Hand-over after the visit to the server builder

The customer builds rack servers and wants a network adapter with four SFP28 ports, 10/25 Gb/s each, as an OCP NIC 3.0 card in the small form factor. Technicians change it in the aisle, by hand and without tools. Volume is 100,000 a year.

**Fits into**
- Board 76 x 115 x 1.57 mm, with a 4C+ edge to SFF-TA-1002 (168 contacts).
- From 12 mm behind the front edge, parts stand at most 11.5 mm above and 2 mm below the board, and 2.75 mm along each side stays free for the guides.
- At the front, the bay's roof lies 11.5 to 11.9 mm above the board's top face and its floor 3.8 to 4.2 mm below it. The side walls above the guides lie 36.5 to 36.8 mm from the centreline.
- The chassis wall's outer face is 1.8 mm ahead of the board's front edge. It has an M3 x 0.5 nut, 41.5 mm to one side of the centreline and 1.5 mm above the board's top face, with a free circle of 12 mm round it and free wall from there to the bay.
- Nothing of ours may stand more than 18 mm ahead of that wall.
- Ports to SFF-8432. A latched module must hold against 90 N.

**Loads and duty**
- Seating takes up to 92 N by hand, and withdrawal no more. The fastening to the chassis must hold 46 N outward.
- The fastener stays on the card and is engaged with under 5 N.
- Server air flows along the card, either way, at 1.5 m/s and up to 65 °C. The controller must stay below 105 °C. The card may draw 20 W.
- The front must be earthed to the bay on all four sides.
- Mass at most 135 g.

**Cost**
All hardware apart from the populated board should stay under 8 USD a card.

**Our side**
We have placement, assembly and test lines, and regular suppliers for circuit boards, castings, machined and sheet-metal parts, mouldings, extrusions, springs, thermal parts, fasteners, plating and labels.

# The design

Sizes count from the middle of the board's front edge, on its top face. x runs to the fingers and z is up.

## What the bay and the hand demand

1. **Three loads size the metalwork.** They are 92 N along the card at seating, 46 N outward at the chassis screw, and 90 N on a latched module. Heat sizes the rest: I allow 8 W for the controller and 4 x 1.5 = 6 W for the modules, and 16 W for the whole card with its conversion losses. That is inside 20 W, and the server's air has to carry it off.

2. **Ports in front, heat sink behind.** The cage's roof lies at 9.7, so a sink on top of it would have 1.8 mm of height. Behind the cage it has the full 11.5. The sink starts 13 mm behind the cage, because only 2.8 mm is free under its base and taller parts need a place.

3. **A pull tab and a captive screw, one at each side.** The plate is 71.8 wide and the cage opening 58.85, which leaves 6.5 mm a side. A pivoted ejector lever would need its pivot and swing in that strip. A fixed tab fits on one side, and the screw sits on an ear outside the other.

## Four ports in 57 mm

4. **One ganged cage.** Four single cages would have eight long walls. One shell with three shared dividers has five, which serves the cost aim and gives a pitch of 14 + 0.25 = 14.25. Shell and dividers are 0.25 stainless 304. They stand on the board on 28 press-fit tails, so the cage needs no second soldering.

5. **The floor carries the latches.** It is 301 spring strip, 0.25 thick, with a tongue 5.4 wide for each port. The tongue swings 5.6°, or 1.2 mm at 12 mm from its root: 1.5 x 193,000 x 0.25 x 1.2 / 12² = 600 MPa, against a yield of 965 for full-hard strip. Beside the latch window 2.3 x 0.25 = 0.58 mm² remains, so 90 N gives 157 MPa. Notches in the board's front edge let the tongues swing.

6. **Connector height follows the module.** The floor's top lies at 0.5 and the middle of a module's card 2.75 above it. The connector's slot is therefore centred at 3.25; it is 1.3 high and leaves 0.15 on each side of a 1.0 card.

## A front that pushes, stops and earths

7. **The faceplate is one bent sheet**, 0.8 quarter-hard stainless 304. A zinc casting with 1.2 walls would weigh about a quarter more and need finishing, against both the mass and the cost aim. Two M2 screws clamp the board between the bottom flange's dimples and tapped feet on top. The hole beside the ear is close (2.2) and locates the plate; the other is 2.6. If one screw carried all 92 N, its shear would be 92 / 1.8 = 51 MPa.

8. **The ear bends at the side of the plate.** The arm is 6 mm and the section about 10.5 x 0.8, so 46 x 6 / (10.5 x 0.8² / 6) = 250 MPa, against a yield of 515.

9. **Springs close the gaps.** Strip of 0.05 clips over the top and bottom flanges and stands 0.8 proud, so it touches at a gap of 0.6 and closes to 0.2. Its rear bend is 0.8 behind the flange, so the whole loop flexes. Two riveted side springs stand 1.0 proud for gaps of 0.6 to 0.9. Six more springs bridge the 0.8 gap between cage and faceplate.

## A screw that cannot fall off

10. **Ferrule, spring, screw and knob.** At rest a coil spring holds the screw's tip flush with the ear's back face. A push brings it to the nut, and turning then takes it 5.3 mm out. The knob's lip hooks under the ferrule's flange. Screw and knob float 0.25 each way to find the nut. When tight, the steel head bears on the steel ferrule, so the plastic knob carries no clamp load.

11. **The tab is a PC-ABS moulding**, 14.8 long, held by one screw from behind and kept from turning by a peg.

## Eight watts under 11.5 mm

12. **Copper base, aluminium fins.** The stack is 2.3 chip + 0.5 pad + 1.2 base + 7.2 fins = 11.2. An aluminium base that spreads heat as well would be about 2.1 thick and cost 13% of the fin height. Copper fins would add about 29 g and take the card to 148 g, and they cost more. So 34 aluminium fins, 0.3 thick at a pitch of 2, stand on a copper plate.

13. **Clamped from below.** Coil springs on top would take room from the fins. Instead, four standoffs pass through the board to two leaf springs, which pull each standoff with 10.5 N: 42 N / (20 x 20) = 105 kPa on the pad. The leaves press on bare ground copper and so earth the sink.

14. **Temperature estimate.** The fin gaps pass 33 x 1.7 x 6.9 mm² x 1.5 m/s = 0.58 l/s, which 8 W warms by about 13 K. The fins have 0.024 m² and add about 7 K at 50 W/m²K. The pad adds 8 x 0.0005 / (5 x 0.0004) = 2 K. From 65 °C that makes 87 °C, and leaves 18 K for spreading, for the package and for air already warmed by the modules.

## Making 100,000 a year

- **Board:** low-loss FR4 laminate, routed and drilled; parts reflowed.
- **Cage, faceplate, all strip springs:** progressive dies. One thickness a piece, bend reliefs, and radii of four thicknesses on the shielding springs.
- **Sink base:** blanked, nickel-plated, standoffs clinched in. **Fins:** stamped, interlocked, nickel-plated for solder.
- **Tab and knob:** injection-moulded, the tab with even walls; the knob is moulded over its screw. The knob and the tab's pockets have draft; the tab's outer sides need it too, but it isn't in the model yet.
- **Thumb screw:** cold-headed and rolled. **Ferrule:** turned, with a thin rim to flare. **Return spring:** coiled.
- **Pad, insulating film, foam spacers:** cut on steel-rule dies.
- **Bought:** controller, connectors, standoffs, rivets, small screws.

## Order of assembly

1. Solder controller and connectors to the board.
2. Fit dividers and floor to the shell, fold the tabs, weld the floor and the mouth springs, and press the cage onto the board.
3. Clinch standoffs into the base, solder on the fins, stick on the pad. Set the sink on the chip and screw on the leaf springs from below.
4. Put spring and screw into the loose ferrule and stake the knob's lip.
5. Fix the shielding springs to the faceplate, flare the ferrule into the ear, screw on the tab.
6. Slide the faceplate over the cage and screw it to the board.
7. Stick on the spacers and the film, then test.

## Check against the brief

| Target | Verdict |
|---|---|
| Board and edge contacts | Sizes met: 76 x 115 x 1.57, 168 contacts; the edge's lead-in bevel is not drawn yet and must be added |
| 11.5 above, 2 below | Met at nominal sizes: fins 11.2, film 1.75; tolerances of chip, pad and foam still to be summed |
| Free guide edges | Met as drawn, against 2.75: the sink's base stops 4 mm and the film 3 mm from the sides; cutting and placing the film may take up 0.25 |
| 18 ahead of the wall | Met: knob 16.2, tab 14.8 |
| 12 mm circle at the nut | Met: knob 10, the ear's round end 10.2 |
| Ports to SFF-8432; 90 N on a module | Port size met: 14 x 8.95 inside; hold to be tested |
| 92 N seating and withdrawal | To be tested |
| 46 N at the fastening | To be tested; ear 250 MPa by calculation |
| Captive, no tools | Met: the lip's 6.7 opening can't pass the 7.3 flange, and the knob turns by hand |
| Engaged under 5 N | To be tested; estimate 0.9 to 1.9 N for a coil with 8 working turns and a free length of 17 mm |
| Controller below 105 °C | To be tested, once spreading, the modules' heat and air that goes round the fins are worked out |
| 20 W | Met by the power budget: 16 W |
| Earthed on four sides | Springs reach at every gap; contact to be tested |
| 135 g | 119 g as drawn; met if the board's small parts, which are not drawn, stay under 16 g |
| 8 USD | Not costed; the bent faceplate, shared cage walls and aluminium fins serve it, but suppliers' prices must show it before release |

**Limits and open points.** The ports fill the front, so there is no field of vents: some air passes the cage and the windows below it, and most must leave by the server's own rear wall. The brief gives 1.5 m/s along the card; the buyer must confirm that it holds with a front this closed. The tab is 32 mm off centre, so a push on it alone also loads the guides sideways, with 92 x 32 = 2,900 Nmm. If a sum on the guides shows that they can't bear this, the front needs a second place to push. Nothing seals against dust or water.

design.py (build123d, millimetres) builds the pieces and their assembly, and ends with product, the parts list, where each made piece names the folder of its shop programs. Its other words: bodies: what moves as one, the first standing still; joins: how the copies of a body hold; joints: a tree, each at 0 in the pose drawn; stops: copies that meet at the end of a range; springs: their two ends; order: each copy with the way it comes from, and how far; show: about six seconds of the product at work; stands: false if it is held, hung or bolted down; mounted: what a wall, door or bench holds; set: formed after fitting; part_of: the larger machine; limbs: a latch, tab or flap that bends as part of its piece; yearly: how many are made in a year; spec: the ratings, loads, sizes and flows of such a product; tools: tool points with their payload.

FILE: design.py
"""Quad-port SFP28 network adapter, OCP NIC 3.0 small form factor, with pull tab and captive thumb screw."""
from build123d import *

# Sizes count from the middle of the board's front edge, on its top face; x runs to the fingers.

# Board: OCP NIC 3.0 SFF, edge SFF-TA-1002 4C+
BOARD_L, BOARD_W, BOARD_T = 115, 76, 1.57
FINGER_TABS = [(-32, -22, 14), (-19.8, -1.4, 28), (0.4, 10.5, 14), (13.1, 32, 28)]  # from y, to y, fingers a side
FINGER_PITCH, KEY_DEPTH, GUIDE_Y = 0.6, 6, 34.2
LEAD_L, LEAD_W = 3.5, 2
LOCK_X, LOCK_L, LOCK_DEPTH = 82.8, 3.6, 2.4
ROUTER_R = 0.6
LATCH_ROOM = 7  # notches under the latch tongues
FILM_X, FILM_L, FILM_W, FILM_T, FILM_R, FILM_HOLE = 11.5, 95.5, 70, 0.25, 2, 7  # insulator
SPACER_L, SPACER_W, SPACER_T, SPACER_R = 20, 5, 1.5, 1  # foam tape over it
SPACERS = [(x, y) for y in (-23.5, 23.5) for x in (23, 63, 96)]

# Cage: SFP28 1 x 4, SFF-8432 and SFF-8433; each port 14 x 8.95 x 48.8
PORTS, PORT_PITCH, PORT_H, CAGE_L, CAGE_T = 4, 14.25, 8.95, 48.8, 0.25
MOUTH, FLOOR_Z, FLOOR_L = -5, 0.25, 35
CAGE_END, CAGE_Y = MOUTH + CAGE_L, (PORTS * PORT_PITCH + CAGE_T) / 2
SEAT_Z = FLOOR_Z + CAGE_T
ROOF_Z = SEAT_Z + PORT_H
CAGE_TOP = ROOF_Z + CAGE_T
PORT_Y = [(k - (PORTS - 1) / 2) * PORT_PITCH for k in range(PORTS)]
DIVIDER_Y = [y + PORT_PITCH / 2 for y in PORT_Y[:-1]]
WALL_Y, BACK_X, SIDE_END = CAGE_Y - CAGE_T / 2, CAGE_END - CAGE_T / 2, CAGE_END - 2 * CAGE_T
VENT_D, VENT_X, VENT_STEP, VENT_ROWS, VENT_OFF = 1.5, 15.6, 4.55, 6, 4
VENTS = [(VENT_X + k * VENT_STEP, y + off) for y in PORT_Y for k in range(VENT_ROWS) for off in ((-VENT_OFF, VENT_OFF) if k % 2 else (0,))]
TAB_X = [VENT_X + k * VENT_STEP for k in (-3, -1, 1, 3, 5)]  # every second one is folded over the roof
TAB_W, TAB_FOLD, SLOT_L, SLOT_W = 2.4, 1.2, 2.7, 0.35
TAIL_X, TAIL_HOLE, EYE_BEAM = [5, 19, 27, 35], 1.05, 0.32  # compliant press-fit tails: two slim beams round a long eye
EYE_WIDTHS = [(0.32, 0.4), (0.32, 0), (0.52, -0.6), (0.52, -1), (0.32, -1.5), (0.32, -1.9)]  # width, z
TAIL_WIDTHS = [*[(width + 2 * EYE_BEAM, z) for width, z in EYE_WIDTHS[1:]], (0.4, -2.6)]
EYE, TAIL = [[(side * width / 2, z) for side in (-1, 1) for width, z in widths[::-side]] for widths in (EYE_WIDTHS, TAIL_WIDTHS)]
BACK_TAIL_Y = [y + off for y in PORT_Y for off in (-5.3, 5.3)]
TONGUE_W, TONGUE_NOTCH, TONGUE_ROOT, TONGUE_RISE, TONGUE_SWING = 5.4, 6.2, 9, 0.3, 5.6  # it stands up against the module
CATCH_X, CATCH_L, CATCH_W = MOUTH + 2.2, 3.3, 3.1  # window for the module's latch post of 2.65 x 2.6
TONGUE = [(x, FLOOR_Z + CAGE_T / 2 + z) for x, z in ((TONGUE_ROOT, 0), (TONGUE_ROOT - 0.5, 0), (CATCH_X - 0.8, TONGUE_RISE), (CATCH_X - 1.9, -0.5))]
SOCKET_X, SOCKET_L, SOCKET_W, SOCKET_H = MOUTH + 38.4, 9.2, 11.2, 5.4  # SFF-8071 connector
SOCKET_SLOT, PEG_HOLE, PEG_SPAN = (6, 9.4, 1.3), 1.55, 9.6
CARD_Z = 2.75  # SFF-8432: the middle of a module's card over its underside, which rests on the cage's floor
SOCKET_SLOT_Z = SEAT_Z + CARD_Z
SOCKET_MID = SOCKET_X + SOCKET_L / 2

# Faceplate
PLATE_T, PLATE_R = 0.8, 0.8
BEND = PLATE_T + PLATE_R
FRONT, BACK, TOP, BOTTOM, PLATE_Y = -1.8, 10.2, 11.3, -3.6, 35.9
INSIDE, FLAT_Y, SHOULDER = FRONT + PLATE_T, PLATE_Y - BEND, TOP - BEND - 0.4
RELIEF, GAP, NEAR_X = 1, 0.8, INSIDE + 0.2
OPEN_X, OPEN_Y, OPEN_Z = 0.2, CAGE_Y + GAP, FLOOR_Z - GAP
DIP_W, DIP_Z = 6, OPEN_Z - 0.4  # room for the latch tongues
SILL_Y, FOOT_Y, FOOT_X = 35.5, 29.7, 0.3  # bottom flange and feet
FOOT_SCREWS, FOOT_D, FOOT_L, FOOT_HEAD, COLLAR_H = [(5.6, -31.7), (5.6, 31.7)], 2, 4, 3.5, 0.7  # M2
FOOT_HOLES = [2.2, 2.6]  # in the board; the close one, beside the ear, locates the faceplate
DIMPLE_D, DIMPLE_H, DIMPLE_HOLE = 3.9, -BOARD_T - BOTTOM - PLATE_T, 2.3
LED_Y, LED_W, LED_TOP = [y + off for y in PORT_Y for off in (-5.25, 5.25)], 2.7, -1.55  # windows for the LEDs and the air under the board
EAR_Y, EAR_R, EAR_STEP, JOGGLE_L = -41.5, 5.1, 0.8, 1.4
EAR_Z = BOTTOM + EAR_R
EAR_EDGE = [(-FLAT_Y + RELIEF, SHOULDER), (-35, SHOULDER), (-38.3, EAR_Z + EAR_R), (EAR_Y, EAR_Z + EAR_R)]
JOGGLE = [(FRONT + PLATE_T / 2 - step, y) for step, y in ((0, -FLAT_Y + RELIEF), (0, -PLATE_Y), (EAR_STEP, -PLATE_Y - JOGGLE_L), (EAR_STEP, EAR_Y - EAR_R))]
WINDOW_X, WINDOW_L = 3.2, 2.8
RIVET_X, RIVET_Z, RIVET_D, RIVET_HOLE = 7.2, 5.8, 1.6, 1.7

# Shielding springs: the middle line of each strip, as (x, height over the face that carries it)
FOIL_T, THIN_T = 0.1, 0.05  # bent at a radius of four thicknesses
SEGMENT, SLIT, TOP_SEGMENTS, BOTTOM_SEGMENTS = 4.77, 0.45, 13, 11
SHORT_TIP, SLIT_END, CLIP_X = 4.8, 9.3, BACK + 4.5 * THIN_T
LOOP_X, LOOP_Z = 11, 0.25  # the clip's rear bend stands clear of the flange's corner, so that the whole loop gives
CLIP = [(7, -PLATE_T - THIN_T / 2), (LOOP_X, -PLATE_T - THIN_T / 2), (LOOP_X, LOOP_Z), (8.6, 0.8), (4.3, 0), (3.9, -0.6)]
SIDE_SPRING, SIDE_SPRING_W = [(CLIP_X, -PLATE_T), (CLIP_X, THIN_T / 2), (5.6, THIN_T / 2), (0.9, 1.0), (-0.6, 0.5)], 8.4
FINGER, FINGER_SLIT = 2.85, 0.3
# line, thickness, fingers, slits
LONG_SPRING = [(MOUTH, FOIL_T / 2), (MOUTH + 1.4, FOIL_T / 2), (-2.5, 0.55), (1, GAP - 0.04), (2.6, 0.5)], FOIL_T, 20, [(MOUTH + 1.1, -2.8), (OPEN_X, 2.6)]
SHORT_SPRING = [(MOUTH, THIN_T / 2), (MOUTH + 1, THIN_T / 2), (FRONT + PLATE_T / 2, GAP), (-0.2, 0.5)], THIN_T, 3, [(MOUTH + 0.8, -0.2)]

# Pull tab
TAB_Y, TAB_Z, TAB_L, TAB_T = 32.2, (TOP + BOTTOM) / 2, 14.8, 4
TAB_ROOT_H, TAB_H, TAB_KNEE, TAB_RIM, TAB_WEB = 11, 12.6, 6.6, 1.3, 1.2
GRIP_T, GRIP_W = 1.4, 6
TAB_PILOT, TAB_PILOT_L, TAB_HOLE, TAB_PEG_D, TAB_PEG_HOLE, TAB_PEG_DROP = 1.8, 6.3, 2.4, 2, 2.15, 3.7
TAB_SCREW_D, TAB_SCREW_L = 2.2, 6.5

# Captive thumb screw, M3; heights count from the ear's front face
FERRULE_D, FERRULE_H, FERRULE_FLANGE_D, FERRULE_FLANGE_T = 6.2, 7.4, 7.3, 0.6
FERRULE_BORE, FERRULE_HOLE, LEDGE, SHANK_D, FLARE = 5.1, 4, 0.6, 5, 0.4
KNOB_D, KNOB_Z, KNOB_TOP, KNOB_ROUND, FLUTES, FLUTE_D, DRAFT = 10, 6, 15.4, 0.8, 20, 0.8, 0.6
FLOAT = 0.25  # the screw shifts so far each way to find the server's nut
KNOB_BORE, KNOB_LIP_D = FERRULE_FLANGE_D + 2 * FLOAT, FERRULE_D + 2 * FLOAT
HEAD_D, HEAD_H, CROSS_L, CROSS_W, CROSS_DEPTH = 5.8, 1.3, 3.4, 0.8, 1.8
THREAD_D, THUMB_L, THUMB_PLAIN, COLLAR_D, COLLAR_T = 3, 13.5, 0.8, KNOB_BORE, 1.4
HEAD_Z = KNOB_TOP - HEAD_H - COLLAR_T
STROKE = HEAD_Z - FERRULE_H
COIL_D, COIL_WIRE, COIL_L = 4.8, 0.35, HEAD_Z - LEDGE

# Heat sink
FINS, FIN_PITCH, FIN_T, FIN_X, FIN_L, FIN_H, FIN_R = 34, 2, 0.3, 57.5, 49.5, 7.2, 1
LOCK_ROWS = [(4.3, 10.3), (38.7, 44.7)]
SOLE = (0.5, 47.5)
BASE_X, BASE_L, BASE_W, BASE_T, BASE_R = 57, 48.5, 68, 1.2, 1
CHIP_X, CHIP, CHIP_H, PAD, PAD_T, PAD_R = 81, 23, 2.3, 20, 0.5, 1
BASE_Z = CHIP_H + PAD_T
POST_D, POST_L, POST_HOLE, POST_SPAN, POST_Y = 4.2, 6, 4.6, 36, 16.5
POST_HEX, POST_HEAD, POST_NECK, POST_NECK_L, CLINCH_HOLE = 4.8, 0.5, 3.3, 0.55, 4.22  # self-clinching standoff M2.5 x 6
POSTS = [(CHIP_X + i * POST_SPAN / 2, j * POST_Y) for j in (-1, 1) for i in (-1, 1)]
POST_END = BASE_Z + BASE_T - POST_L
SCREW_D, SCREW_L = 2.5, 4  # M2.5
LEAF_T, LEAF_W, LEAF_R, LEAF_HOLE, LEAF_RISE = 0.3, 7, 2, 3, -BOARD_T - POST_END
LEAF_FREE = 4.5  # degrees more at each bend before it is screwed down: 10.5 N a standoff, 42 N on the pad
LEAF = [(x, z - LEAF_T / 2) for x, z in ((-21.5, 0), (-15, 0), (-3, LEAF_RISE), (3, LEAF_RISE), (15, 0), (21.5, 0))]

LIFT = 4.5
UP = (Align.CENTER, Align.CENTER, Align.MIN)
DOWN = (Align.CENTER, Align.CENTER, Align.MAX)


def section(line, t, r):
    """The section of a bent sheet, from its middle line, thickness and inside radius."""
    with BuildSketch() as sheet:
        with BuildLine():
            FilletPolyline(*line, radius=r + t / 2)
        trace(line_width=t)
    return sheet.sketch


def block(x, y, z, mode=Mode.SUBTRACT):
    """A box between two values on each axis."""
    with Locations((sum(x) / 2, sum(y) / 2, sum(z) / 2)):
        Box(abs(x[1] - x[0]), abs(y[1] - y[0]), abs(z[1] - z[0]), mode=mode)


def teeth(middles, width, root, tip):
    """The corners of a row of square teeth or notches along an edge."""
    way = 1 if middles[-1] >= middles[0] else -1
    return [(m + way * side * width / 2, h) for m in middles for side, h in ((-1, root), (-1, tip), (1, tip), (1, root))]


def row(count, pitch):
    return [(k - (count - 1) / 2) * pitch for k in range(count)]


def board_outline():
    y = BOARD_W / 2
    side = [(0, -y), *teeth([LOCK_X], LOCK_L, -y, LOCK_DEPTH - y), (BOARD_L - LEAD_L, -y), (BOARD_L, LEAD_W - y), (BOARD_L, -GUIDE_Y), (BOARD_L - KEY_DEPTH, -GUIDE_Y)]
    rear = [(x, y) for a, b, _ in FINGER_TABS for y, x in teeth([(a + b) / 2], b - a, BOARD_L - KEY_DEPTH, BOARD_L)]
    front = [(x, y) for y, x in teeth(PORT_Y[::-1], TONGUE_NOTCH, 0, LATCH_ROOM)]
    with BuildSketch() as outline:
        Polygon(*side, *rear, *[(x, -y) for x, y in side[::-1]], *front, align=None)
        fillet(outline.vertices(), ROUTER_R)
    return outline.sketch


TAIL_HOLES = [(x, y) for x in TAIL_X for y in (-WALL_Y, *DIVIDER_Y, WALL_Y)] + [(BACK_X, y) for y in BACK_TAIL_Y]
PEG_HOLES = [(SOCKET_MID, y + off) for y in PORT_Y for off in row(2, PEG_SPAN)]


def make_board():
    with BuildPart() as board:
        extrude(board_outline(), BOARD_T)  # the finger tabs are left square, without a bevel
        for places, d in ((TAIL_HOLES, TAIL_HOLE), (PEG_HOLES, PEG_HOLE), (POSTS, POST_HOLE), *[([place], d) for place, d in zip(FOOT_SCREWS, FOOT_HOLES)]):
            with Locations(*places):
                Hole(d / 2)
    return board.part


def make_controller():
    with BuildPart() as chip:  # balls and substrate, then the lid
        Box(CHIP, CHIP, CHIP_H / 2, align=UP)
        Box(PAD, PAD, CHIP_H, align=UP)
    return chip.part


def make_sfp_connector():
    depth, width, height = SOCKET_SLOT
    with BuildPart() as socket:
        Box(SOCKET_L, SOCKET_W, SOCKET_H, align=UP)
        with Locations(((depth - SOCKET_L) / 2, 0, SOCKET_SLOT_Z)):
            Box(depth, width, height, mode=Mode.SUBTRACT)
        with GridLocations(0, PEG_SPAN, 1, 2):
            Cylinder(PEG_HOLE / 2 - 0.05, 1, align=DOWN)
    return socket.part


def make_insulator():
    """A flat film under the board's parts. It grows freely on its foam spacers, and the sink's screws move in its holes."""
    with BuildPart() as film:
        with BuildSketch():
            with Locations((FILM_X + FILM_L / 2, 0)):
                RectangleRounded(FILM_L, FILM_W, FILM_R)
        extrude(amount=FILM_T)
        with Locations(*POSTS):
            Hole(FILM_HOLE / 2)
    return film.part


def make_pad(length, width, thickness, radius):
    with BuildPart() as pad:
        with BuildSketch():
            RectangleRounded(length, width, radius)
        extrude(amount=thickness)
    return pad.part


def make_insulator_spacer():
    return make_pad(SPACER_L, SPACER_W, SPACER_T, SPACER_R)


SHELL = [(-WALL_Y, 0), (-WALL_Y, CAGE_TOP - CAGE_T / 2), (WALL_Y, CAGE_TOP - CAGE_T / 2), (WALL_Y, 0)]
SHELL_BACK = [(SIDE_END - 1, CAGE_TOP - CAGE_T / 2), (BACK_X, CAGE_TOP - CAGE_T / 2), (BACK_X, 0)]
BACK_Y = CAGE_Y - 3 * CAGE_T


def add_tails(wall, places):
    # Pointed tails, drawn free; only their beams meet the board's plated holes, and give 0.07 each
    for outline, mode in ((TAIL, Mode.ADD), (EYE, Mode.SUBTRACT)):
        with BuildSketch() as pins:
            with Locations(*[(place, 0) for place in places]):
                Polygon(*outline, align=None)
        extrude(wall * pins.sketch, CAGE_T / 2, both=True, mode=mode)


def make_cage_shell():
    with BuildPart() as shell:
        with BuildSketch(Plane.YZ.offset(MOUTH)):
            add(section(SHELL, CAGE_T, CAGE_T))
        extrude(amount=SIDE_END - MOUTH)
        with BuildSketch(Plane.XZ):
            add(section(SHELL_BACK, CAGE_T, CAGE_T))
        extrude(amount=BACK_Y, both=True)
        for wall, places in ((Plane.XZ.offset(-WALL_Y), TAIL_X), (Plane.XZ.offset(WALL_Y), TAIL_X), (Plane.YZ.offset(BACK_X), BACK_TAIL_Y)):
            add_tails(wall, places)
        with BuildSketch(Plane.XY.offset(ROOF_Z)):
            with Locations(*VENTS):
                Circle(VENT_D / 2)
            with Locations(*[(x, y) for x in TAB_X for y in DIVIDER_Y]):
                Rectangle(SLOT_L, SLOT_W)
        extrude(amount=CAGE_T, mode=Mode.SUBTRACT)
    return shell.part


FLOOR_END = MOUTH + FLOOR_L
LUG_X = [x for x in TAIL_X if x < FLOOR_END]


def make_cage_floor():
    with BuildPart() as floor:
        block((MOUTH, FLOOR_END), (CAGE_T - CAGE_Y, CAGE_Y - CAGE_T), (FLOOR_Z, SEAT_Z), Mode.ADD)
        for y in PORT_Y:  # latch tongues
            block((MOUTH, TONGUE_ROOT), (y - TONGUE_NOTCH / 2, y + TONGUE_NOTCH / 2), (0, 1))
            with BuildSketch(Plane.XZ.offset(-y)):
                add(section(TONGUE, CAGE_T, 4 * CAGE_T))
            extrude(amount=TONGUE_W / 2, both=True)
            block((CATCH_X, CATCH_X + CATCH_L), (y - CATCH_W / 2, y + CATCH_W / 2), (0, 1))
        with Locations(*[(x, y) for x in LUG_X for y in DIVIDER_Y]):
            Box(SLOT_L, SLOT_W, 1, align=UP, mode=Mode.SUBTRACT)
    return floor.part


def divider_outline(long_tab):
    """Lugs pass through the floor and stand on the board; tabs pass through the roof."""
    rear = [(FLOOR_END + 0.5, SEAT_Z), (FLOOR_END + 0.5, 0), (SIDE_END, 0), (SIDE_END, ROOF_Z)]
    upper = [p for k, x in enumerate(TAB_X) for p in teeth([x], TAB_W, ROOF_Z, CAGE_TOP if k % 2 else long_tab)]
    return [(MOUTH, SEAT_Z), *teeth(LUG_X, TAB_W, SEAT_Z, 0), *rear, *upper[::-1], (MOUTH, ROOF_Z)]


def flat_divider(long_tab):
    with BuildPart() as divider:
        with BuildSketch(Plane.XZ):
            Polygon(*divider_outline(long_tab), align=None)
        extrude(amount=CAGE_T / 2, both=True)
        add_tails(Plane.XZ, TAIL_X)
    return divider.part


def make_cage_divider():
    with BuildPart() as divider:
        add(flat_divider(CAGE_TOP))
        with Locations(*[(x, (CAGE_T - TAB_FOLD) / 2, CAGE_TOP) for x in TAB_X[::2]]):
            Box(TAB_W, TAB_FOLD, CAGE_T, align=UP)
        fillet(divider.edges().filter_by(Axis.X).group_by(Axis.Z)[-1].group_by(Axis.Y)[-1], CAGE_T - 0.05)
    return divider.part


def make_cage_spring(line, t, fingers, slits):
    with BuildPart() as spring:
        with BuildSketch(Plane.XZ):
            add(section(line, t, 4 * t))
        extrude(amount=(fingers * FINGER - FINGER_SLIT) / 2, both=True)
        for y in row(fingers - 1, FINGER):
            for start, end in slits:
                block((start, end + t / 2), (y - FINGER_SLIT / 2, y + FINGER_SLIT / 2), (-1, 2))
    return spring.part


def make_long_cage_spring():
    return make_cage_spring(*LONG_SPRING)


def make_short_cage_spring():
    return make_cage_spring(*SHORT_SPRING)


MID_X, MID_Y, MID_TOP, MID_BOTTOM = FRONT + PLATE_T / 2, PLATE_Y - PLATE_T / 2, TOP - PLATE_T / 2, BOTTOM + PLATE_T / 2
ROOF_Y, SILL_TOP, FAR_TAB_Z = RELIEF - FLAT_Y, BOTTOM + BEND + 0.4, BEND + 0.4

def make_faceplate():
    with BuildPart() as plate:
        with BuildSketch(Plane.YZ.offset(FRONT - EAR_STEP)):  # screw ear, joggled forward
            with BuildLine():
                FilletPolyline(*EAR_EDGE, radius=2)
                ThreePointArc(EAR_EDGE[-1], (EAR_Y - EAR_R, EAR_Z), (EAR_Y, BOTTOM))
                Polyline((EAR_Y, BOTTOM), (ROOF_Y, BOTTOM), EAR_EDGE[0])
            make_face()
        extrude(amount=EAR_STEP + PLATE_T)
        extrude(section(JOGGLE, PLATE_T, PLATE_R), TOP, both=True, mode=Mode.INTERSECT)
        block((FRONT, INSIDE), (ROOF_Y, FLAT_Y), (BOTTOM, SHOULDER), Mode.ADD)  # front wall
        block((FRONT - EAR_STEP, INSIDE), (-SILL_Y - RELIEF, SILL_Y), (BOTTOM, SILL_TOP))
        block((FRONT, INSIDE), (FLAT_Y, SILL_Y), (SILL_TOP, FAR_TAB_Z - RELIEF), Mode.ADD)
        with BuildSketch(Plane.XZ):  # bottom flange
            add(section([(MID_X, SILL_TOP), (MID_X, MID_BOTTOM), (BACK, MID_BOTTOM)], PLATE_T, PLATE_R))
        extrude(amount=SILL_Y, both=True)
        for z, mode in ((BOTTOM + PLATE_T, Mode.ADD), (BOTTOM, Mode.SUBTRACT)):  # its dimples are screwed to the feet through the board, and tie down the ear
            with Locations(*[(x, y, z) for x, y in FOOT_SCREWS]):
                Cone(DIMPLE_D / 2 + DIMPLE_H, DIMPLE_D / 2, DIMPLE_H, align=UP, mode=mode)
        with Locations(*[(x, y, -BOARD_T) for x, y in FOOT_SCREWS]):
            Cylinder(DIMPLE_HOLE / 2, PLATE_T, align=DOWN, mode=Mode.SUBTRACT)
        with BuildSketch(Plane.XZ.offset(-FLAT_Y)):  # top flange
            add(section([(MID_X, SHOULDER), (MID_X, MID_TOP), (BACK, MID_TOP)], PLATE_T, PLATE_R))
        extrude(amount=FLAT_Y - ROOF_Y)
        with BuildSketch(Plane.YZ.offset(NEAR_X)):  # near side and foot, bent from the top flange
            add(section([(ROOF_Y, MID_TOP), (-MID_Y, MID_TOP), (-MID_Y, PLATE_T / 2), (-FOOT_Y, PLATE_T / 2)], PLATE_T, PLATE_R))
        extrude(amount=BACK - NEAR_X)
        block((INSIDE, OPEN_X), (-FLAT_Y, ROOF_Y), (SHOULDER, TOP))
        with BuildSketch(Plane.XY.offset(FAR_TAB_Z)):  # far side and foot, bent from the wall
            add(section([(MID_X, FLAT_Y - 1), (MID_X, MID_Y), (FOOT_X, MID_Y)], PLATE_T, PLATE_R))
        extrude(amount=SHOULDER - FAR_TAB_Z)
        with BuildSketch(Plane.YZ.offset(FOOT_X)):
            add(section([(MID_Y, TOP), (MID_Y, PLATE_T / 2), (FOOT_Y, PLATE_T / 2)], PLATE_T, PLATE_R))
        extrude(amount=BACK - FOOT_X)
        block((FRONT, OPEN_X), (-OPEN_Y, OPEN_Y), (OPEN_Z, TOP))  # opening for the cage
        for y in PORT_Y:
            block((FRONT, INSIDE), (y - DIP_W / 2, y + DIP_W / 2), (DIP_Z, OPEN_Z))
        for y in LED_Y:
            block((FRONT, OPEN_X), (y - LED_W / 2, y + LED_W / 2), (BOTTOM, LED_TOP))
        for segments, z in ((TOP_SEGMENTS, MID_TOP), (BOTTOM_SEGMENTS, MID_BOTTOM)):  # windows for the springs' tips
            with Locations(*[(WINDOW_X, y, z) for y in row(segments, SEGMENT)[::2]]):
                Box(WINDOW_L, SEGMENT, PLATE_T, mode=Mode.SUBTRACT)
        with Locations(*FOOT_SCREWS):  # tapped collars
            Cylinder((FOOT_D + PLATE_T) / 2, PLATE_T + COLLAR_H, align=UP)
            Cylinder(FOOT_D / 2, PLATE_T + COLLAR_H, align=UP, mode=Mode.SUBTRACT)
        with Locations(Plane.XZ * Pos(RIVET_X, RIVET_Z)):
            Hole(RIVET_HOLE / 2)
        with BuildSketch(Plane.YZ.offset(FRONT)):
            with Locations((TAB_Y, TAB_Z)):
                Circle(TAB_HOLE / 2)
            with Locations((TAB_Y, TAB_Z - TAB_PEG_DROP)):
                Circle(TAB_PEG_HOLE / 2)
        extrude(amount=PLATE_T, mode=Mode.SUBTRACT)
        with Locations(Plane.YZ.offset(INSIDE - EAR_STEP) * Pos(EAR_Y, EAR_Z)):
            CounterSinkHole(SHANK_D / 2, SHANK_D / 2 + FLARE, PLATE_T, 90)
    return plate.part


def make_shield_spring(segments):
    """Clips over a flange's rear edge and is spot-welded to its inner face; every second finger is longer and dips into a window."""
    with BuildPart() as spring:
        with BuildSketch(Plane.XZ):
            add(section(CLIP, THIN_T, 4 * THIN_T))
        extrude(amount=(segments * SEGMENT - SLIT) / 2, both=True)
        for y in row(segments - 1, SEGMENT):
            block((0, SLIT_END), (y - SLIT / 2, y + SLIT / 2), (-0.72, 2))
            block((SLIT_END, BACK + 1), (y - SLIT / 2, y + SLIT / 2), (-1, 2))
        for y in row(segments, SEGMENT)[1::2]:
            block((0, SHORT_TIP), (y - SEGMENT / 2, y + SEGMENT / 2), (-1, 2))
    return spring.part


def make_top_shield_spring():
    return make_shield_spring(TOP_SEGMENTS)


def make_bottom_shield_spring():
    return make_shield_spring(BOTTOM_SEGMENTS)


def make_side_shield_spring():
    """It stands free until the card is in the server, and then presses on the bay's side wall. Its rear lip keeps it from turning on the rivet."""
    with BuildPart() as spring:
        with BuildSketch(Plane.XZ):
            add(section(SIDE_SPRING, THIN_T, 4 * THIN_T))
        extrude(amount=SIDE_SPRING_W / 2, both=True)
        block((-1, SIDE_SPRING[2][0] + 0.2), (-SLIT / 2, SLIT / 2), (-1, 2))
        with Locations((RIVET_X, 0)):
            Hole(RIVET_HOLE / 2)
    return spring.part


def make_pull_tab():
    """Its root lies on x = 0; it is moulded in halves that part at y = 0."""
    neck, half = GRIP_T - TAB_L, [(0, TAB_ROOT_H / 2), (-TAB_KNEE, TAB_H / 2), (GRIP_T / 2 - TAB_L, TAB_H / 2)]
    with BuildPart() as tab:
        with BuildSketch(Plane.XZ) as side:
            Polygon(*half, *[(x, -z) for x, z in half[::-1]], align=None)
        extrude(amount=TAB_T / 2, both=True)
        with BuildSketch(Plane.XZ.offset(TAB_WEB / 2)) as pockets:
            offset(side.sketch_local, -TAB_RIM, kind=Kind.INTERSECTION)
            with Locations((-TAB_KNEE, 0)):
                Rectangle(TAB_WEB, TAB_H, mode=Mode.SUBTRACT)
            fillet(pockets.vertices(), 0.5)
        hollow = extrude(amount=TAB_T, taper=-1, mode=Mode.SUBTRACT)
        mirror(hollow, Plane.XZ, mode=Mode.SUBTRACT)
        fillet([e for e in tab.edges() if abs(abs(e.center().Y) - TAB_WEB / 2) < 0.01], 0.3)
        with BuildSketch(Plane.YZ.offset(neck)):  # finger flange
            RectangleRounded(GRIP_W, TOP - BOTTOM, 0.5)
        extrude(amount=-GRIP_T)
        fillet(tab.faces().sort_by(Axis.X)[0].edges(), 0.3)
        fillet(tab.faces().filter_by(Axis.X).sort_by(Axis.X)[1].inner_wires()[0].edges(), 0.4)
        with Locations(Plane.YZ):  # screw boss and peg
            Cylinder(TAB_SCREW_D, TAB_KNEE, align=DOWN)
            Hole(TAB_PILOT / 2, TAB_PILOT_L)
            with Locations((0, -TAB_PEG_DROP)):
                Cylinder(TAB_PEG_D / 2, PLATE_T, align=UP)
    return tab.part


def turned(*profile):
    """A solid of revolution about z, from (radius, z) corners."""
    with BuildPart() as solid:
        with BuildSketch(Plane.XZ):
            Polygon(*profile, align=None)
        revolve(axis=Axis.Z)
    return solid.part


def make_ferrule(rim=None):
    """Its rim is flared into the ear's countersink."""
    shank, hole, under = SHANK_D / 2, FERRULE_HOLE / 2, FERRULE_H - FERRULE_FLANGE_T
    rim = rim or [(hole, FLARE - PLATE_T), (hole + FLARE, -PLATE_T), (shank + FLARE, -PLATE_T), (shank, FLARE - PLATE_T)]
    return turned(*rim, (shank, 0), (FERRULE_D / 2, 0), (FERRULE_D / 2, under), (FERRULE_FLANGE_D / 2, under), (FERRULE_FLANGE_D / 2, FERRULE_H),
                  (FERRULE_BORE / 2, FERRULE_H), (FERRULE_BORE / 2, LEDGE), (hole, LEDGE))


LIP_TOP = FERRULE_H - FERRULE_FLANGE_T
HEAD = [(COLLAR_D / 2, 0), (COLLAR_D / 2, COLLAR_T - 0.3), (COLLAR_D / 2 - 0.3, COLLAR_T), (HEAD_D / 2, COLLAR_T)]


def make_knob(lip=True):
    """Moulded over the screw's head; its lip is heat-staked inward under the ferrule's flange."""
    with BuildPart() as knob:
        with BuildSketch(Plane.XY.offset(KNOB_Z)):
            Circle(KNOB_D / 2)
        extrude(amount=KNOB_TOP - KNOB_Z, taper=DRAFT)
        fillet(knob.edges().filter_by(GeomType.CIRCLE).sort_by(Axis.Z)[0 if lip else 1:], KNOB_ROUND)
        with BuildSketch(Plane.XY.offset(KNOB_Z)):
            with PolarLocations(KNOB_D / 2 + 0.1, FLUTES, 180 / FLUTES):
                Circle(FLUTE_D / 2)
        extrude(amount=KNOB_TOP - KNOB_Z, taper=-DRAFT, mode=Mode.SUBTRACT)
        add(turned((0, KNOB_Z), (KNOB_BORE / 2 + 0.07, KNOB_Z), *[(r, HEAD_Z + z) for r, z in HEAD], (HEAD_D / 2, KNOB_TOP), (0, KNOB_TOP)), mode=Mode.SUBTRACT)
        if lip:
            add(turned((KNOB_LIP_D / 2, KNOB_Z), (KNOB_BORE / 2 + 0.2, KNOB_Z), (KNOB_BORE / 2 + 0.2, LIP_TOP), (KNOB_LIP_D / 2, LIP_TOP)))
    return knob.part


def cross(length, width):
    a, b = length / 2, width / 2
    return [(b, -b), (a, -b), (a, b), (b, b), (b, a), (-b, a), (-b, b), (-a, b), (-a, -b), (-b, -b), (-b, -a), (b, -a)]


def thumb_profile(shank):
    # The collar clamps the ferrule; its rim, drawn smooth, has a rolled knurl that is bedded in the knob
    r, top = shank / 2, COLLAR_T + HEAD_H
    return [(0, -THUMB_L), (THREAD_D / 2 - 0.4, -THUMB_L), (r, 0.4 - THUMB_L), (r, -0.2), (r + 0.2, 0), *HEAD, (HEAD_D / 2, top), (1.1, top), (0.55, top - 1), (0, top - 1)]


def make_thumb_screw():
    with BuildPart() as screw:
        add(turned(*thumb_profile(THREAD_D)))
        with BuildSketch(Plane.XY.offset(COLLAR_T + HEAD_H)):
            Polygon(*cross(CROSS_L, CROSS_W), align=None)
        extrude(amount=-CROSS_DEPTH, mode=Mode.SUBTRACT)
    return screw.part


def make_return_spring():
    with BuildPart() as spring:  # the room that the coils take
        Cylinder(COIL_D / 2, COIL_L, align=UP)
        Hole(COIL_D / 2 - COIL_WIRE)
    return spring.part


def make_fin_stack():
    """Zipped plates in x, y, stacked along z."""
    length = (FINS - 1) * FIN_PITCH
    with BuildPart() as stack:
        with BuildSketch(*[Plane.XY.offset(k * FIN_PITCH) for k in range(FINS)]) as fin:
            Rectangle(FIN_L, FIN_H, align=Align.MIN)
            fillet(fin.vertices().group_by(Axis.Y)[-1], FIN_R)
        extrude(amount=FIN_T)
        block(SOLE, (0, FIN_T), (0, length), Mode.ADD)
        for span in LOCK_ROWS:  # each flange hooks into the next fin
            block(span, (FIN_H - FIN_T, FIN_H), (0, length), Mode.ADD)
    return stack.part


def make_sink_base(clinched=True):
    with BuildPart() as base:
        with BuildSketch():
            with Locations((BASE_X + BASE_L / 2, 0)):
                RectangleRounded(BASE_L, BASE_W, BASE_R)
        extrude(amount=BASE_T)
        with Locations(*POSTS):
            Hole(CLINCH_HOLE / 2)
        if clinched:  # each standoff's head is pressed in flush, and drives the copper into its neck
            with Locations(*[Location((x, y, BASE_T), (180, 0, 0)) for x, y in POSTS]):
                Cylinder(CLINCH_HOLE / 2, POST_HEAD + POST_NECK_L, align=UP)
                add(make_standoff(bore=False), mode=Mode.SUBTRACT)
    return base.part


def make_thermal_pad():
    return make_pad(PAD, PAD, PAD_T, PAD_R)


def make_leaf_spring():
    """Screwed to two standoffs, it presses on a bare ground land and so earths the sink. Its ends meet the board if the sink is tipped, before the base meets any part."""
    with BuildPart() as leaf:
        with BuildSketch(Plane.XZ):
            add(section(LEAF, LEAF_T, LEAF_R))
        extrude(amount=LEAF_W / 2, both=True)
        fillet(leaf.edges().filter_by(Axis.Z).filter_by(lambda e: abs(e.center().X) > POST_SPAN / 2), 1)
        with GridLocations(POST_SPAN, 0, 2, 1):
            Hole(LEAF_HOLE / 2)
    return leaf.part


def make_standoff(bore=True):
    with BuildPart() as post:
        with BuildSketch():
            RegularPolygon(POST_HEX / 2, 6, major_radius=False)
        extrude(amount=POST_HEAD)
        Cylinder(POST_NECK / 2, POST_L, align=UP)
        with Locations((0, 0, POST_HEAD + POST_NECK_L)):
            Cylinder(POST_D / 2, POST_L - POST_HEAD - POST_NECK_L, align=UP)
        if bore:
            Hole(SCREW_D / 2)
    return post.part


def make_screw(d, length, head_d, head_h, point):
    with BuildPart() as screw:
        add(turned((0, -length), (0.2 if point > 1 else d / 2 - point, -length), (d / 2, point - length), (d / 2, 0), (head_d / 2, 0), (head_d / 2, head_h / 2), (head_d / 3, head_h), (0, head_h)))
        with BuildSketch(Plane.XY.offset(head_h)):
            Polygon(*cross(d * 0.9, 0.5), align=None)
        extrude(amount=-1, mode=Mode.SUBTRACT)
    return screw.part


def make_rivet():
    """Its flat head lies 0.65 under the spring's crest, clear of the bay."""
    shank, grip = RIVET_D / 2, PLATE_T + THIN_T
    return turned((0, 0.3), (1.5, 0.3), (1.5, 0), (shank, 0), (shank, -grip), (1.2, -grip), (1.2, -grip - 0.4), (0, -grip - 0.4))


if __name__ == "__main__":
    card = Pos(0, 0, LIFT)
    ear = card * Location((FRONT - EAR_STEP, EAR_Y, EAR_Z), (0, -90, 0))
    flip = Rot(180, 0, 0)
    sides = [Rot(90, 0, 0), Rot(-90, 0, 0)]  # facing -y and +y
    socket, divider, short_spring, side_spring = make_sfp_connector(), make_cage_divider(), make_short_cage_spring(), make_side_shield_spring()
    rivet, standoff, leaf, spacer = make_rivet(), make_standoff(), make_leaf_spring(), make_insulator_spacer()
    sink_screw, foot_screw = make_screw(SCREW_D, SCREW_L, 4.5, 0.8, 0.3), make_screw(FOOT_D, FOOT_L, FOOT_HEAD, 0.8, 0.2)
    assembly = Compound(children=[
        card * Pos(0, 0, -BOARD_T) * make_board(),  # Board-1
        card * Pos(CHIP_X, 0) * make_controller(),  # Controller-1
        *[card * Pos(SOCKET_MID, y) * socket for y in PORT_Y],  # SFP connector
        *[card * Pos(x, y, -BOARD_T - SPACER_T) * spacer for x, y in SPACERS],  # Insulator spacer
        card * Pos(0, 0, -BOARD_T - SPACER_T - FILM_T) * make_insulator(),  # Insulator-1
        card * make_cage_shell(),  # Cage shell-1
        card * make_cage_floor(),  # Cage floor-1
        *[card * Pos(0, y) * divider for y in DIVIDER_Y],  # Cage divider
        card * Pos(0, 0, CAGE_TOP) * make_long_cage_spring(),  # Long cage spring-1
        *[card * Pos(0, 0, (FLOOR_Z + CAGE_TOP) / 2) * side * Pos(0, 0, CAGE_Y) * short_spring for side in sides],  # Short cage spring
        *[card * Pos(0, y, FLOOR_Z) * flip * short_spring for y in DIVIDER_Y],  # Short cage spring
        card * make_faceplate(),  # Faceplate-1
        card * Pos(0, 0, TOP) * make_top_shield_spring(),  # Top shield spring-1
        card * Pos(0, 0, BOTTOM) * flip * make_bottom_shield_spring(),  # Bottom shield spring-1
        *[card * Pos(0, 0, RIVET_Z) * side * Pos(0, 0, PLATE_Y) * side_spring for side in sides],  # Side shield spring
        *[card * Pos(RIVET_X, 0, RIVET_Z) * side * Pos(0, 0, PLATE_Y + THIN_T) * rivet for side in sides],  # Rivet
        card * Pos(FRONT, TAB_Y, TAB_Z) * make_pull_tab(),  # Pull tab-1
        card * Location((INSIDE, TAB_Y, TAB_Z), (0, 90, 0)) * make_screw(TAB_SCREW_D, TAB_SCREW_L, 4.2, 1.8, 1.75),  # Tab screw-1
        ear * make_ferrule(),  # Ferrule-1
        ear * Pos(0, 0, LEDGE) * make_return_spring(),  # Return spring-1
        ear * Pos(0, 0, HEAD_Z) * make_thumb_screw(),  # Thumb screw-1
        ear * make_knob(),  # Knob-1
        card * Pos(CHIP_X, 0, CHIP_H) * make_thermal_pad(),  # Thermal pad-1
        card * Pos(0, 0, BASE_Z) * make_sink_base(),  # Sink base-1
        card * Location((FIN_X, BASE_W / 2, BASE_Z + BASE_T), (90, 0, 0)) * make_fin_stack(),  # Fin stack-1
        *[card * Pos(x, y, BASE_Z + BASE_T) * flip * standoff for x, y in POSTS],  # Standoff
        *[card * Pos(CHIP_X, y, POST_END) * leaf for y in (-POST_Y, POST_Y)],  # Leaf spring
        *[card * Pos(x, y, POST_END - LEAF_T) * flip * sink_screw for x, y in POSTS],  # Sink screw
        *[card * Pos(x, y, -BOARD_T - PLATE_T) * flip * foot_screw for x, y in FOOT_SCREWS],  # Foot screw
    ])


def copies(name, first, last):
    return [f"{name}-{k}" for k in range(first, last + 1)]


def made(name, material, finish, **more):
    return {name: {"folder": name.lower().replace(" ", "_"), "material": material, "finish": finish, **more}}


def wafer_screw(d, pitch, length, grams):
    return {"bought": f"wafer-head screw M{d}x{length}, cross recess, thread lock", "material": "steel", "finish": "zinc steel", "grams": grams,
            "threads": [{"male": True, "d": d, "pitch": pitch, "from": [0, 0, 0], "to": [0, 0, -length]}]}


def on_axis(height):
    return [FRONT - EAR_STEP - height, EAR_Y, EAR_Z + LIFT]


def put(names, way, travel):
    return {"put": names, "from": way, "travel": travel}


ABOVE, BELOW, AHEAD, BEHIND, NEAR, FAR = [0, 0, 1], [0, 0, -1], [-1, 0, 0], [1, 0, 0], [0, -1, 0], [0, 1, 0]
SHEET = "stainless steel 304"  # ordered quarter-hard, ASTM A666, yield 515 MPa
SPRING_STRIP = "stainless spring steel 301"
SOCKETS, DIVIDERS, STANDOFFS = copies("SFP connector", 1, PORTS), copies("Cage divider", 1, PORTS - 1), copies("Standoff", 1, 4)
LATCHES, TAPES = [f"latch {k + 1}" for k in range(PORTS)], copies("Insulator spacer", 1, len(SPACERS))

product = {
    "name": "Quad-port SFP28 network adapter, OCP NIC 3.0",
    "yearly": 100000,
    "part_of": "server", "stands": False, "mounted": ["Faceplate-1"],  # the bay's guides and socket also carry the board

    "pieces": {
        **made("Board", "FR4", "green"),  # a low-loss laminate
        "Controller": {"bought": "Ethernet controller 4 x 25 Gb/s, BGA-484 23 x 23, 8 W", "material": "silicon", "finish": "nickel", "grams": 4},  # die, substrate and copper lid
        "SFP connector": {"bought": "SFP28 host connector, 20 contacts, SFF-8071", "material": "LCP", "finish": "black plastic", "grams": 0.8},
        **made("Insulator", "PC V0", "black plastic"),
        **made("Insulator spacer", "foam", "black foam"),  # flame-retardant tape with adhesive on both faces
        **made("Cage shell", SHEET, "stainless steel"),
        **made("Cage floor", SPRING_STRIP, "stainless steel"),
        **made("Cage divider", SHEET, "stainless steel", set=True),
        **made("Long cage spring", SPRING_STRIP, "stainless steel", flexible=True),
        **made("Short cage spring", SPRING_STRIP, "stainless steel", flexible=True),
        **made("Faceplate", SHEET, "stainless steel"),
        **made("Top shield spring", SPRING_STRIP, "stainless steel", flexible=True),
        **made("Bottom shield spring", SPRING_STRIP, "stainless steel", flexible=True),
        **made("Side shield spring", SPRING_STRIP, "stainless steel", flexible=True),
        "Rivet": {"bought": "flat-head rivet 1.6 x 2", "material": "steel", "finish": "nickel", "grams": 0.04, "set": True},
        **made("Pull tab", "PC-ABS V0", "black plastic"),
        "Tab screw": {"bought": "TAPPING 2.2x6.5"},
        **made("Ferrule", "stainless steel 304", "stainless steel", set=True),
        **made("Return spring", "stainless steel 304", "stainless steel"),  # hard-drawn spring wire
        **made("Thumb screw", "cold-heading steel C10C", "zinc steel"),
        **made("Knob", "PC-ABS V0", "black plastic", set=True),
        **made("Thermal pad", "silicone", "grey rubber"),  # ceramic-filled, 5 W/mK
        **made("Sink base", "copper", "nickel", set=True),
        **made("Fin stack", "aluminium 1050-H14", "nickel"),
        "Standoff": {"bought": "self-clinching standoff M2.5 x 6, through thread, steel", "material": "zinc steel", "finish": "zinc steel", "grams": 0.5,
                     "threads": [{"male": False, "d": SCREW_D, "pitch": 0.45, "from": [0, 0, POST_L], "to": [0, 0, 0]}]},
        **made("Leaf spring", SPRING_STRIP, "stainless steel", flexible=True),
        "Sink screw": wafer_screw(SCREW_D, 0.45, SCREW_L, 0.2),
        "Foot screw": wafer_screw(FOOT_D, 0.4, FOOT_L, 0.13),
    },
    "bodies": {"card": ["Board-1"], "thumb screw": ["Thumb screw-1", "Knob-1"]},
    "joins": [
        *[[name, "Board-1", "solder"] for name in ("Controller-1", *SOCKETS)],
        *[[name, other, "glue"] for name in TAPES for other in ("Board-1", "Insulator-1")],
        *[[name, "Cage shell-1", "stake"] for name in DIVIDERS],  # tabs folded over the roof
        *[[name, "Board-1", "press"] for name in ("Cage shell-1", *DIVIDERS)],
        # the welds are laser spots
        *[[name, "Cage shell-1", "weld"] for name in ("Cage floor-1", "Long cage spring-1", *copies("Short cage spring", 1, 2))],
        *[[name, "Cage floor-1", "weld"] for name in (*DIVIDERS, *copies("Short cage spring", 3, 5))],
        ["Top shield spring-1", "Faceplate-1", "weld"], ["Bottom shield spring-1", "Faceplate-1", "weld"],
        *[[f"Rivet-{k}", name, "stake"] for k in (1, 2) for name in ("Faceplate-1", f"Side shield spring-{k}")],
        ["Ferrule-1", "Faceplate-1", "stake"], ["Knob-1", "Thumb screw-1", "overmould"],
        *[["Sink base-1", name, "stake"] for name in STANDOFFS],  # self-clinching
        ["Fin stack-1", "Sink base-1", "solder"],
        ["Thermal pad-1", "Sink base-1", "glue"],  # it sticks by its own tack
    ],
    # Once its tip is in the server's M3 nut, the screw goes 0.5 a turn
    "joints": [{"name": "thumb", "type": "turn-slide", "on": "card", "moves": "thumb screw", "at": on_axis(0), "axis": BEHIND, "range": [0, STROKE]}],
    "stops": [{"joint": "thumb.slide", "at": 0, "between": ["Knob-1", "Ferrule-1"]}, {"joint": "thumb.slide", "at": STROKE, "between": ["Thumb screw-1", "Ferrule-1"]}],
    "springs": [{"copy": "Return spring-1", "from": ["card", on_axis(LEDGE)], "to": ["thumb screw", on_axis(HEAD_Z)]}],
    "limbs": [{"name": name, "of": "Cage floor-1", "box": [[MOUTH, y - TONGUE_W / 2 - 0.05, -1], [TONGUE[1][0], y + TONGUE_W / 2 + 0.05, 1]],
               "at": [TONGUE[1][0], y, LIFT + FLOOR_Z + CAGE_T / 2], "axis": NEAR, "range": [0, TONGUE_SWING]} for name, y in zip(LATCHES, PORT_Y)],
    "order": [
        {"group": "cage", "steps": [
            {"put": ["Cage shell-1"]}, put(DIVIDERS, BELOW, 15), put(["Cage floor-1"], BELOW, 10), put(["Long cage spring-1"], ABOVE, 5),
            put(["Short cage spring-1"], NEAR, 5), put(["Short cage spring-2"], FAR, 5), put(copies("Short cage spring", 3, 5), BELOW, 5)]},
        {"group": "sink", "steps": [
            {"put": ["Sink base-1"]}, put(STANDOFFS, ABOVE, 10), put(["Fin stack-1"], ABOVE, 10), put(["Thermal pad-1"], BELOW, 10)]},
        {"group": "knob", "steps": [{"put": ["Thumb screw-1"]}, put(["Knob-1"], AHEAD, 15)]},  # moulded in place
        # the knob's lip is staked from the rim's side while the ferrule is still loose; a hollow punch then flares the rim in the ear
        {"group": "captive screw", "steps": [{"put": ["Ferrule-1"]}, put(["Return spring-1"], AHEAD, 15), put(["@knob"], AHEAD, 20)]},
        {"group": "faceplate", "steps": [
            {"put": ["Faceplate-1"]}, put(["Top shield spring-1", "Bottom shield spring-1"], BEHIND, 10), put(["Side shield spring-1"], NEAR, 5), put(["Side shield spring-2"], FAR, 5),
            put(["Rivet-1"], NEAR, 5), put(["Rivet-2"], FAR, 5), put(["@captive screw"], AHEAD, 10), put(["Pull tab-1"], AHEAD, 10), put(["Tab screw-1"], BEHIND, 20)]},
        {"put": ["Board-1"]}, put(["Controller-1", *SOCKETS], ABOVE, 10), put(["@cage"], ABOVE, 15),
        put(["@sink"], ABOVE, 20), put(copies("Leaf spring", 1, 2), BELOW, 10), put(copies("Sink screw", 1, 4), BELOW, 10),
        put(["@faceplate"], AHEAD, 25), put(copies("Foot screw", 1, 2), BELOW, 10), put(TAPES, BELOW, 10), put(["Insulator-1"], BELOW, 10),
    ],
    "show": [
        {"move": {"thumb.slide": STROKE - 4.5}, "seconds": 0.5}, {"move": {"thumb.slide": STROKE, "thumb.turn": 3240}, "seconds": 1.8},
        {"move": dict.fromkeys(LATCHES, TONGUE_SWING), "seconds": 0.5}, {"move": dict.fromkeys(LATCHES, 0), "seconds": 0.3},
        {"light": True, "seconds": 1.2}, {"move": {"thumb.slide": STROKE - 4.5, "thumb.turn": 0}, "seconds": 1.2}, {"move": {"thumb.slide": 0}, "seconds": 0.3},
    ],
    "spec": {
        "mates": [["Board-1", "OCP NIC"], ["Cage shell-1", "SFP cage"], ["Thumb screw-1", "M3"]],
        "swap": {"pull": AHEAD, "grip": "Pull tab-1", "release": "thumb", "tools": False, "undo": ["Thumb screw-1"]},
        # the ports fill the faceplate: the server's air passes fins and cage, and most of it leaves by the server's own rear wall
        "air": {"in": BEHIND, "watts": 16, "rise": 15, "m_s": 1.5},
        "volts": 12, "watts": 16, "grams": 119,
        "loads": [{"on": "Pull tab-1", "newtons": 92, "way": BEHIND}, {"on": "Ferrule-1", "newtons": 46, "way": AHEAD}],  # seating; the screw's half of the pull
    },
}
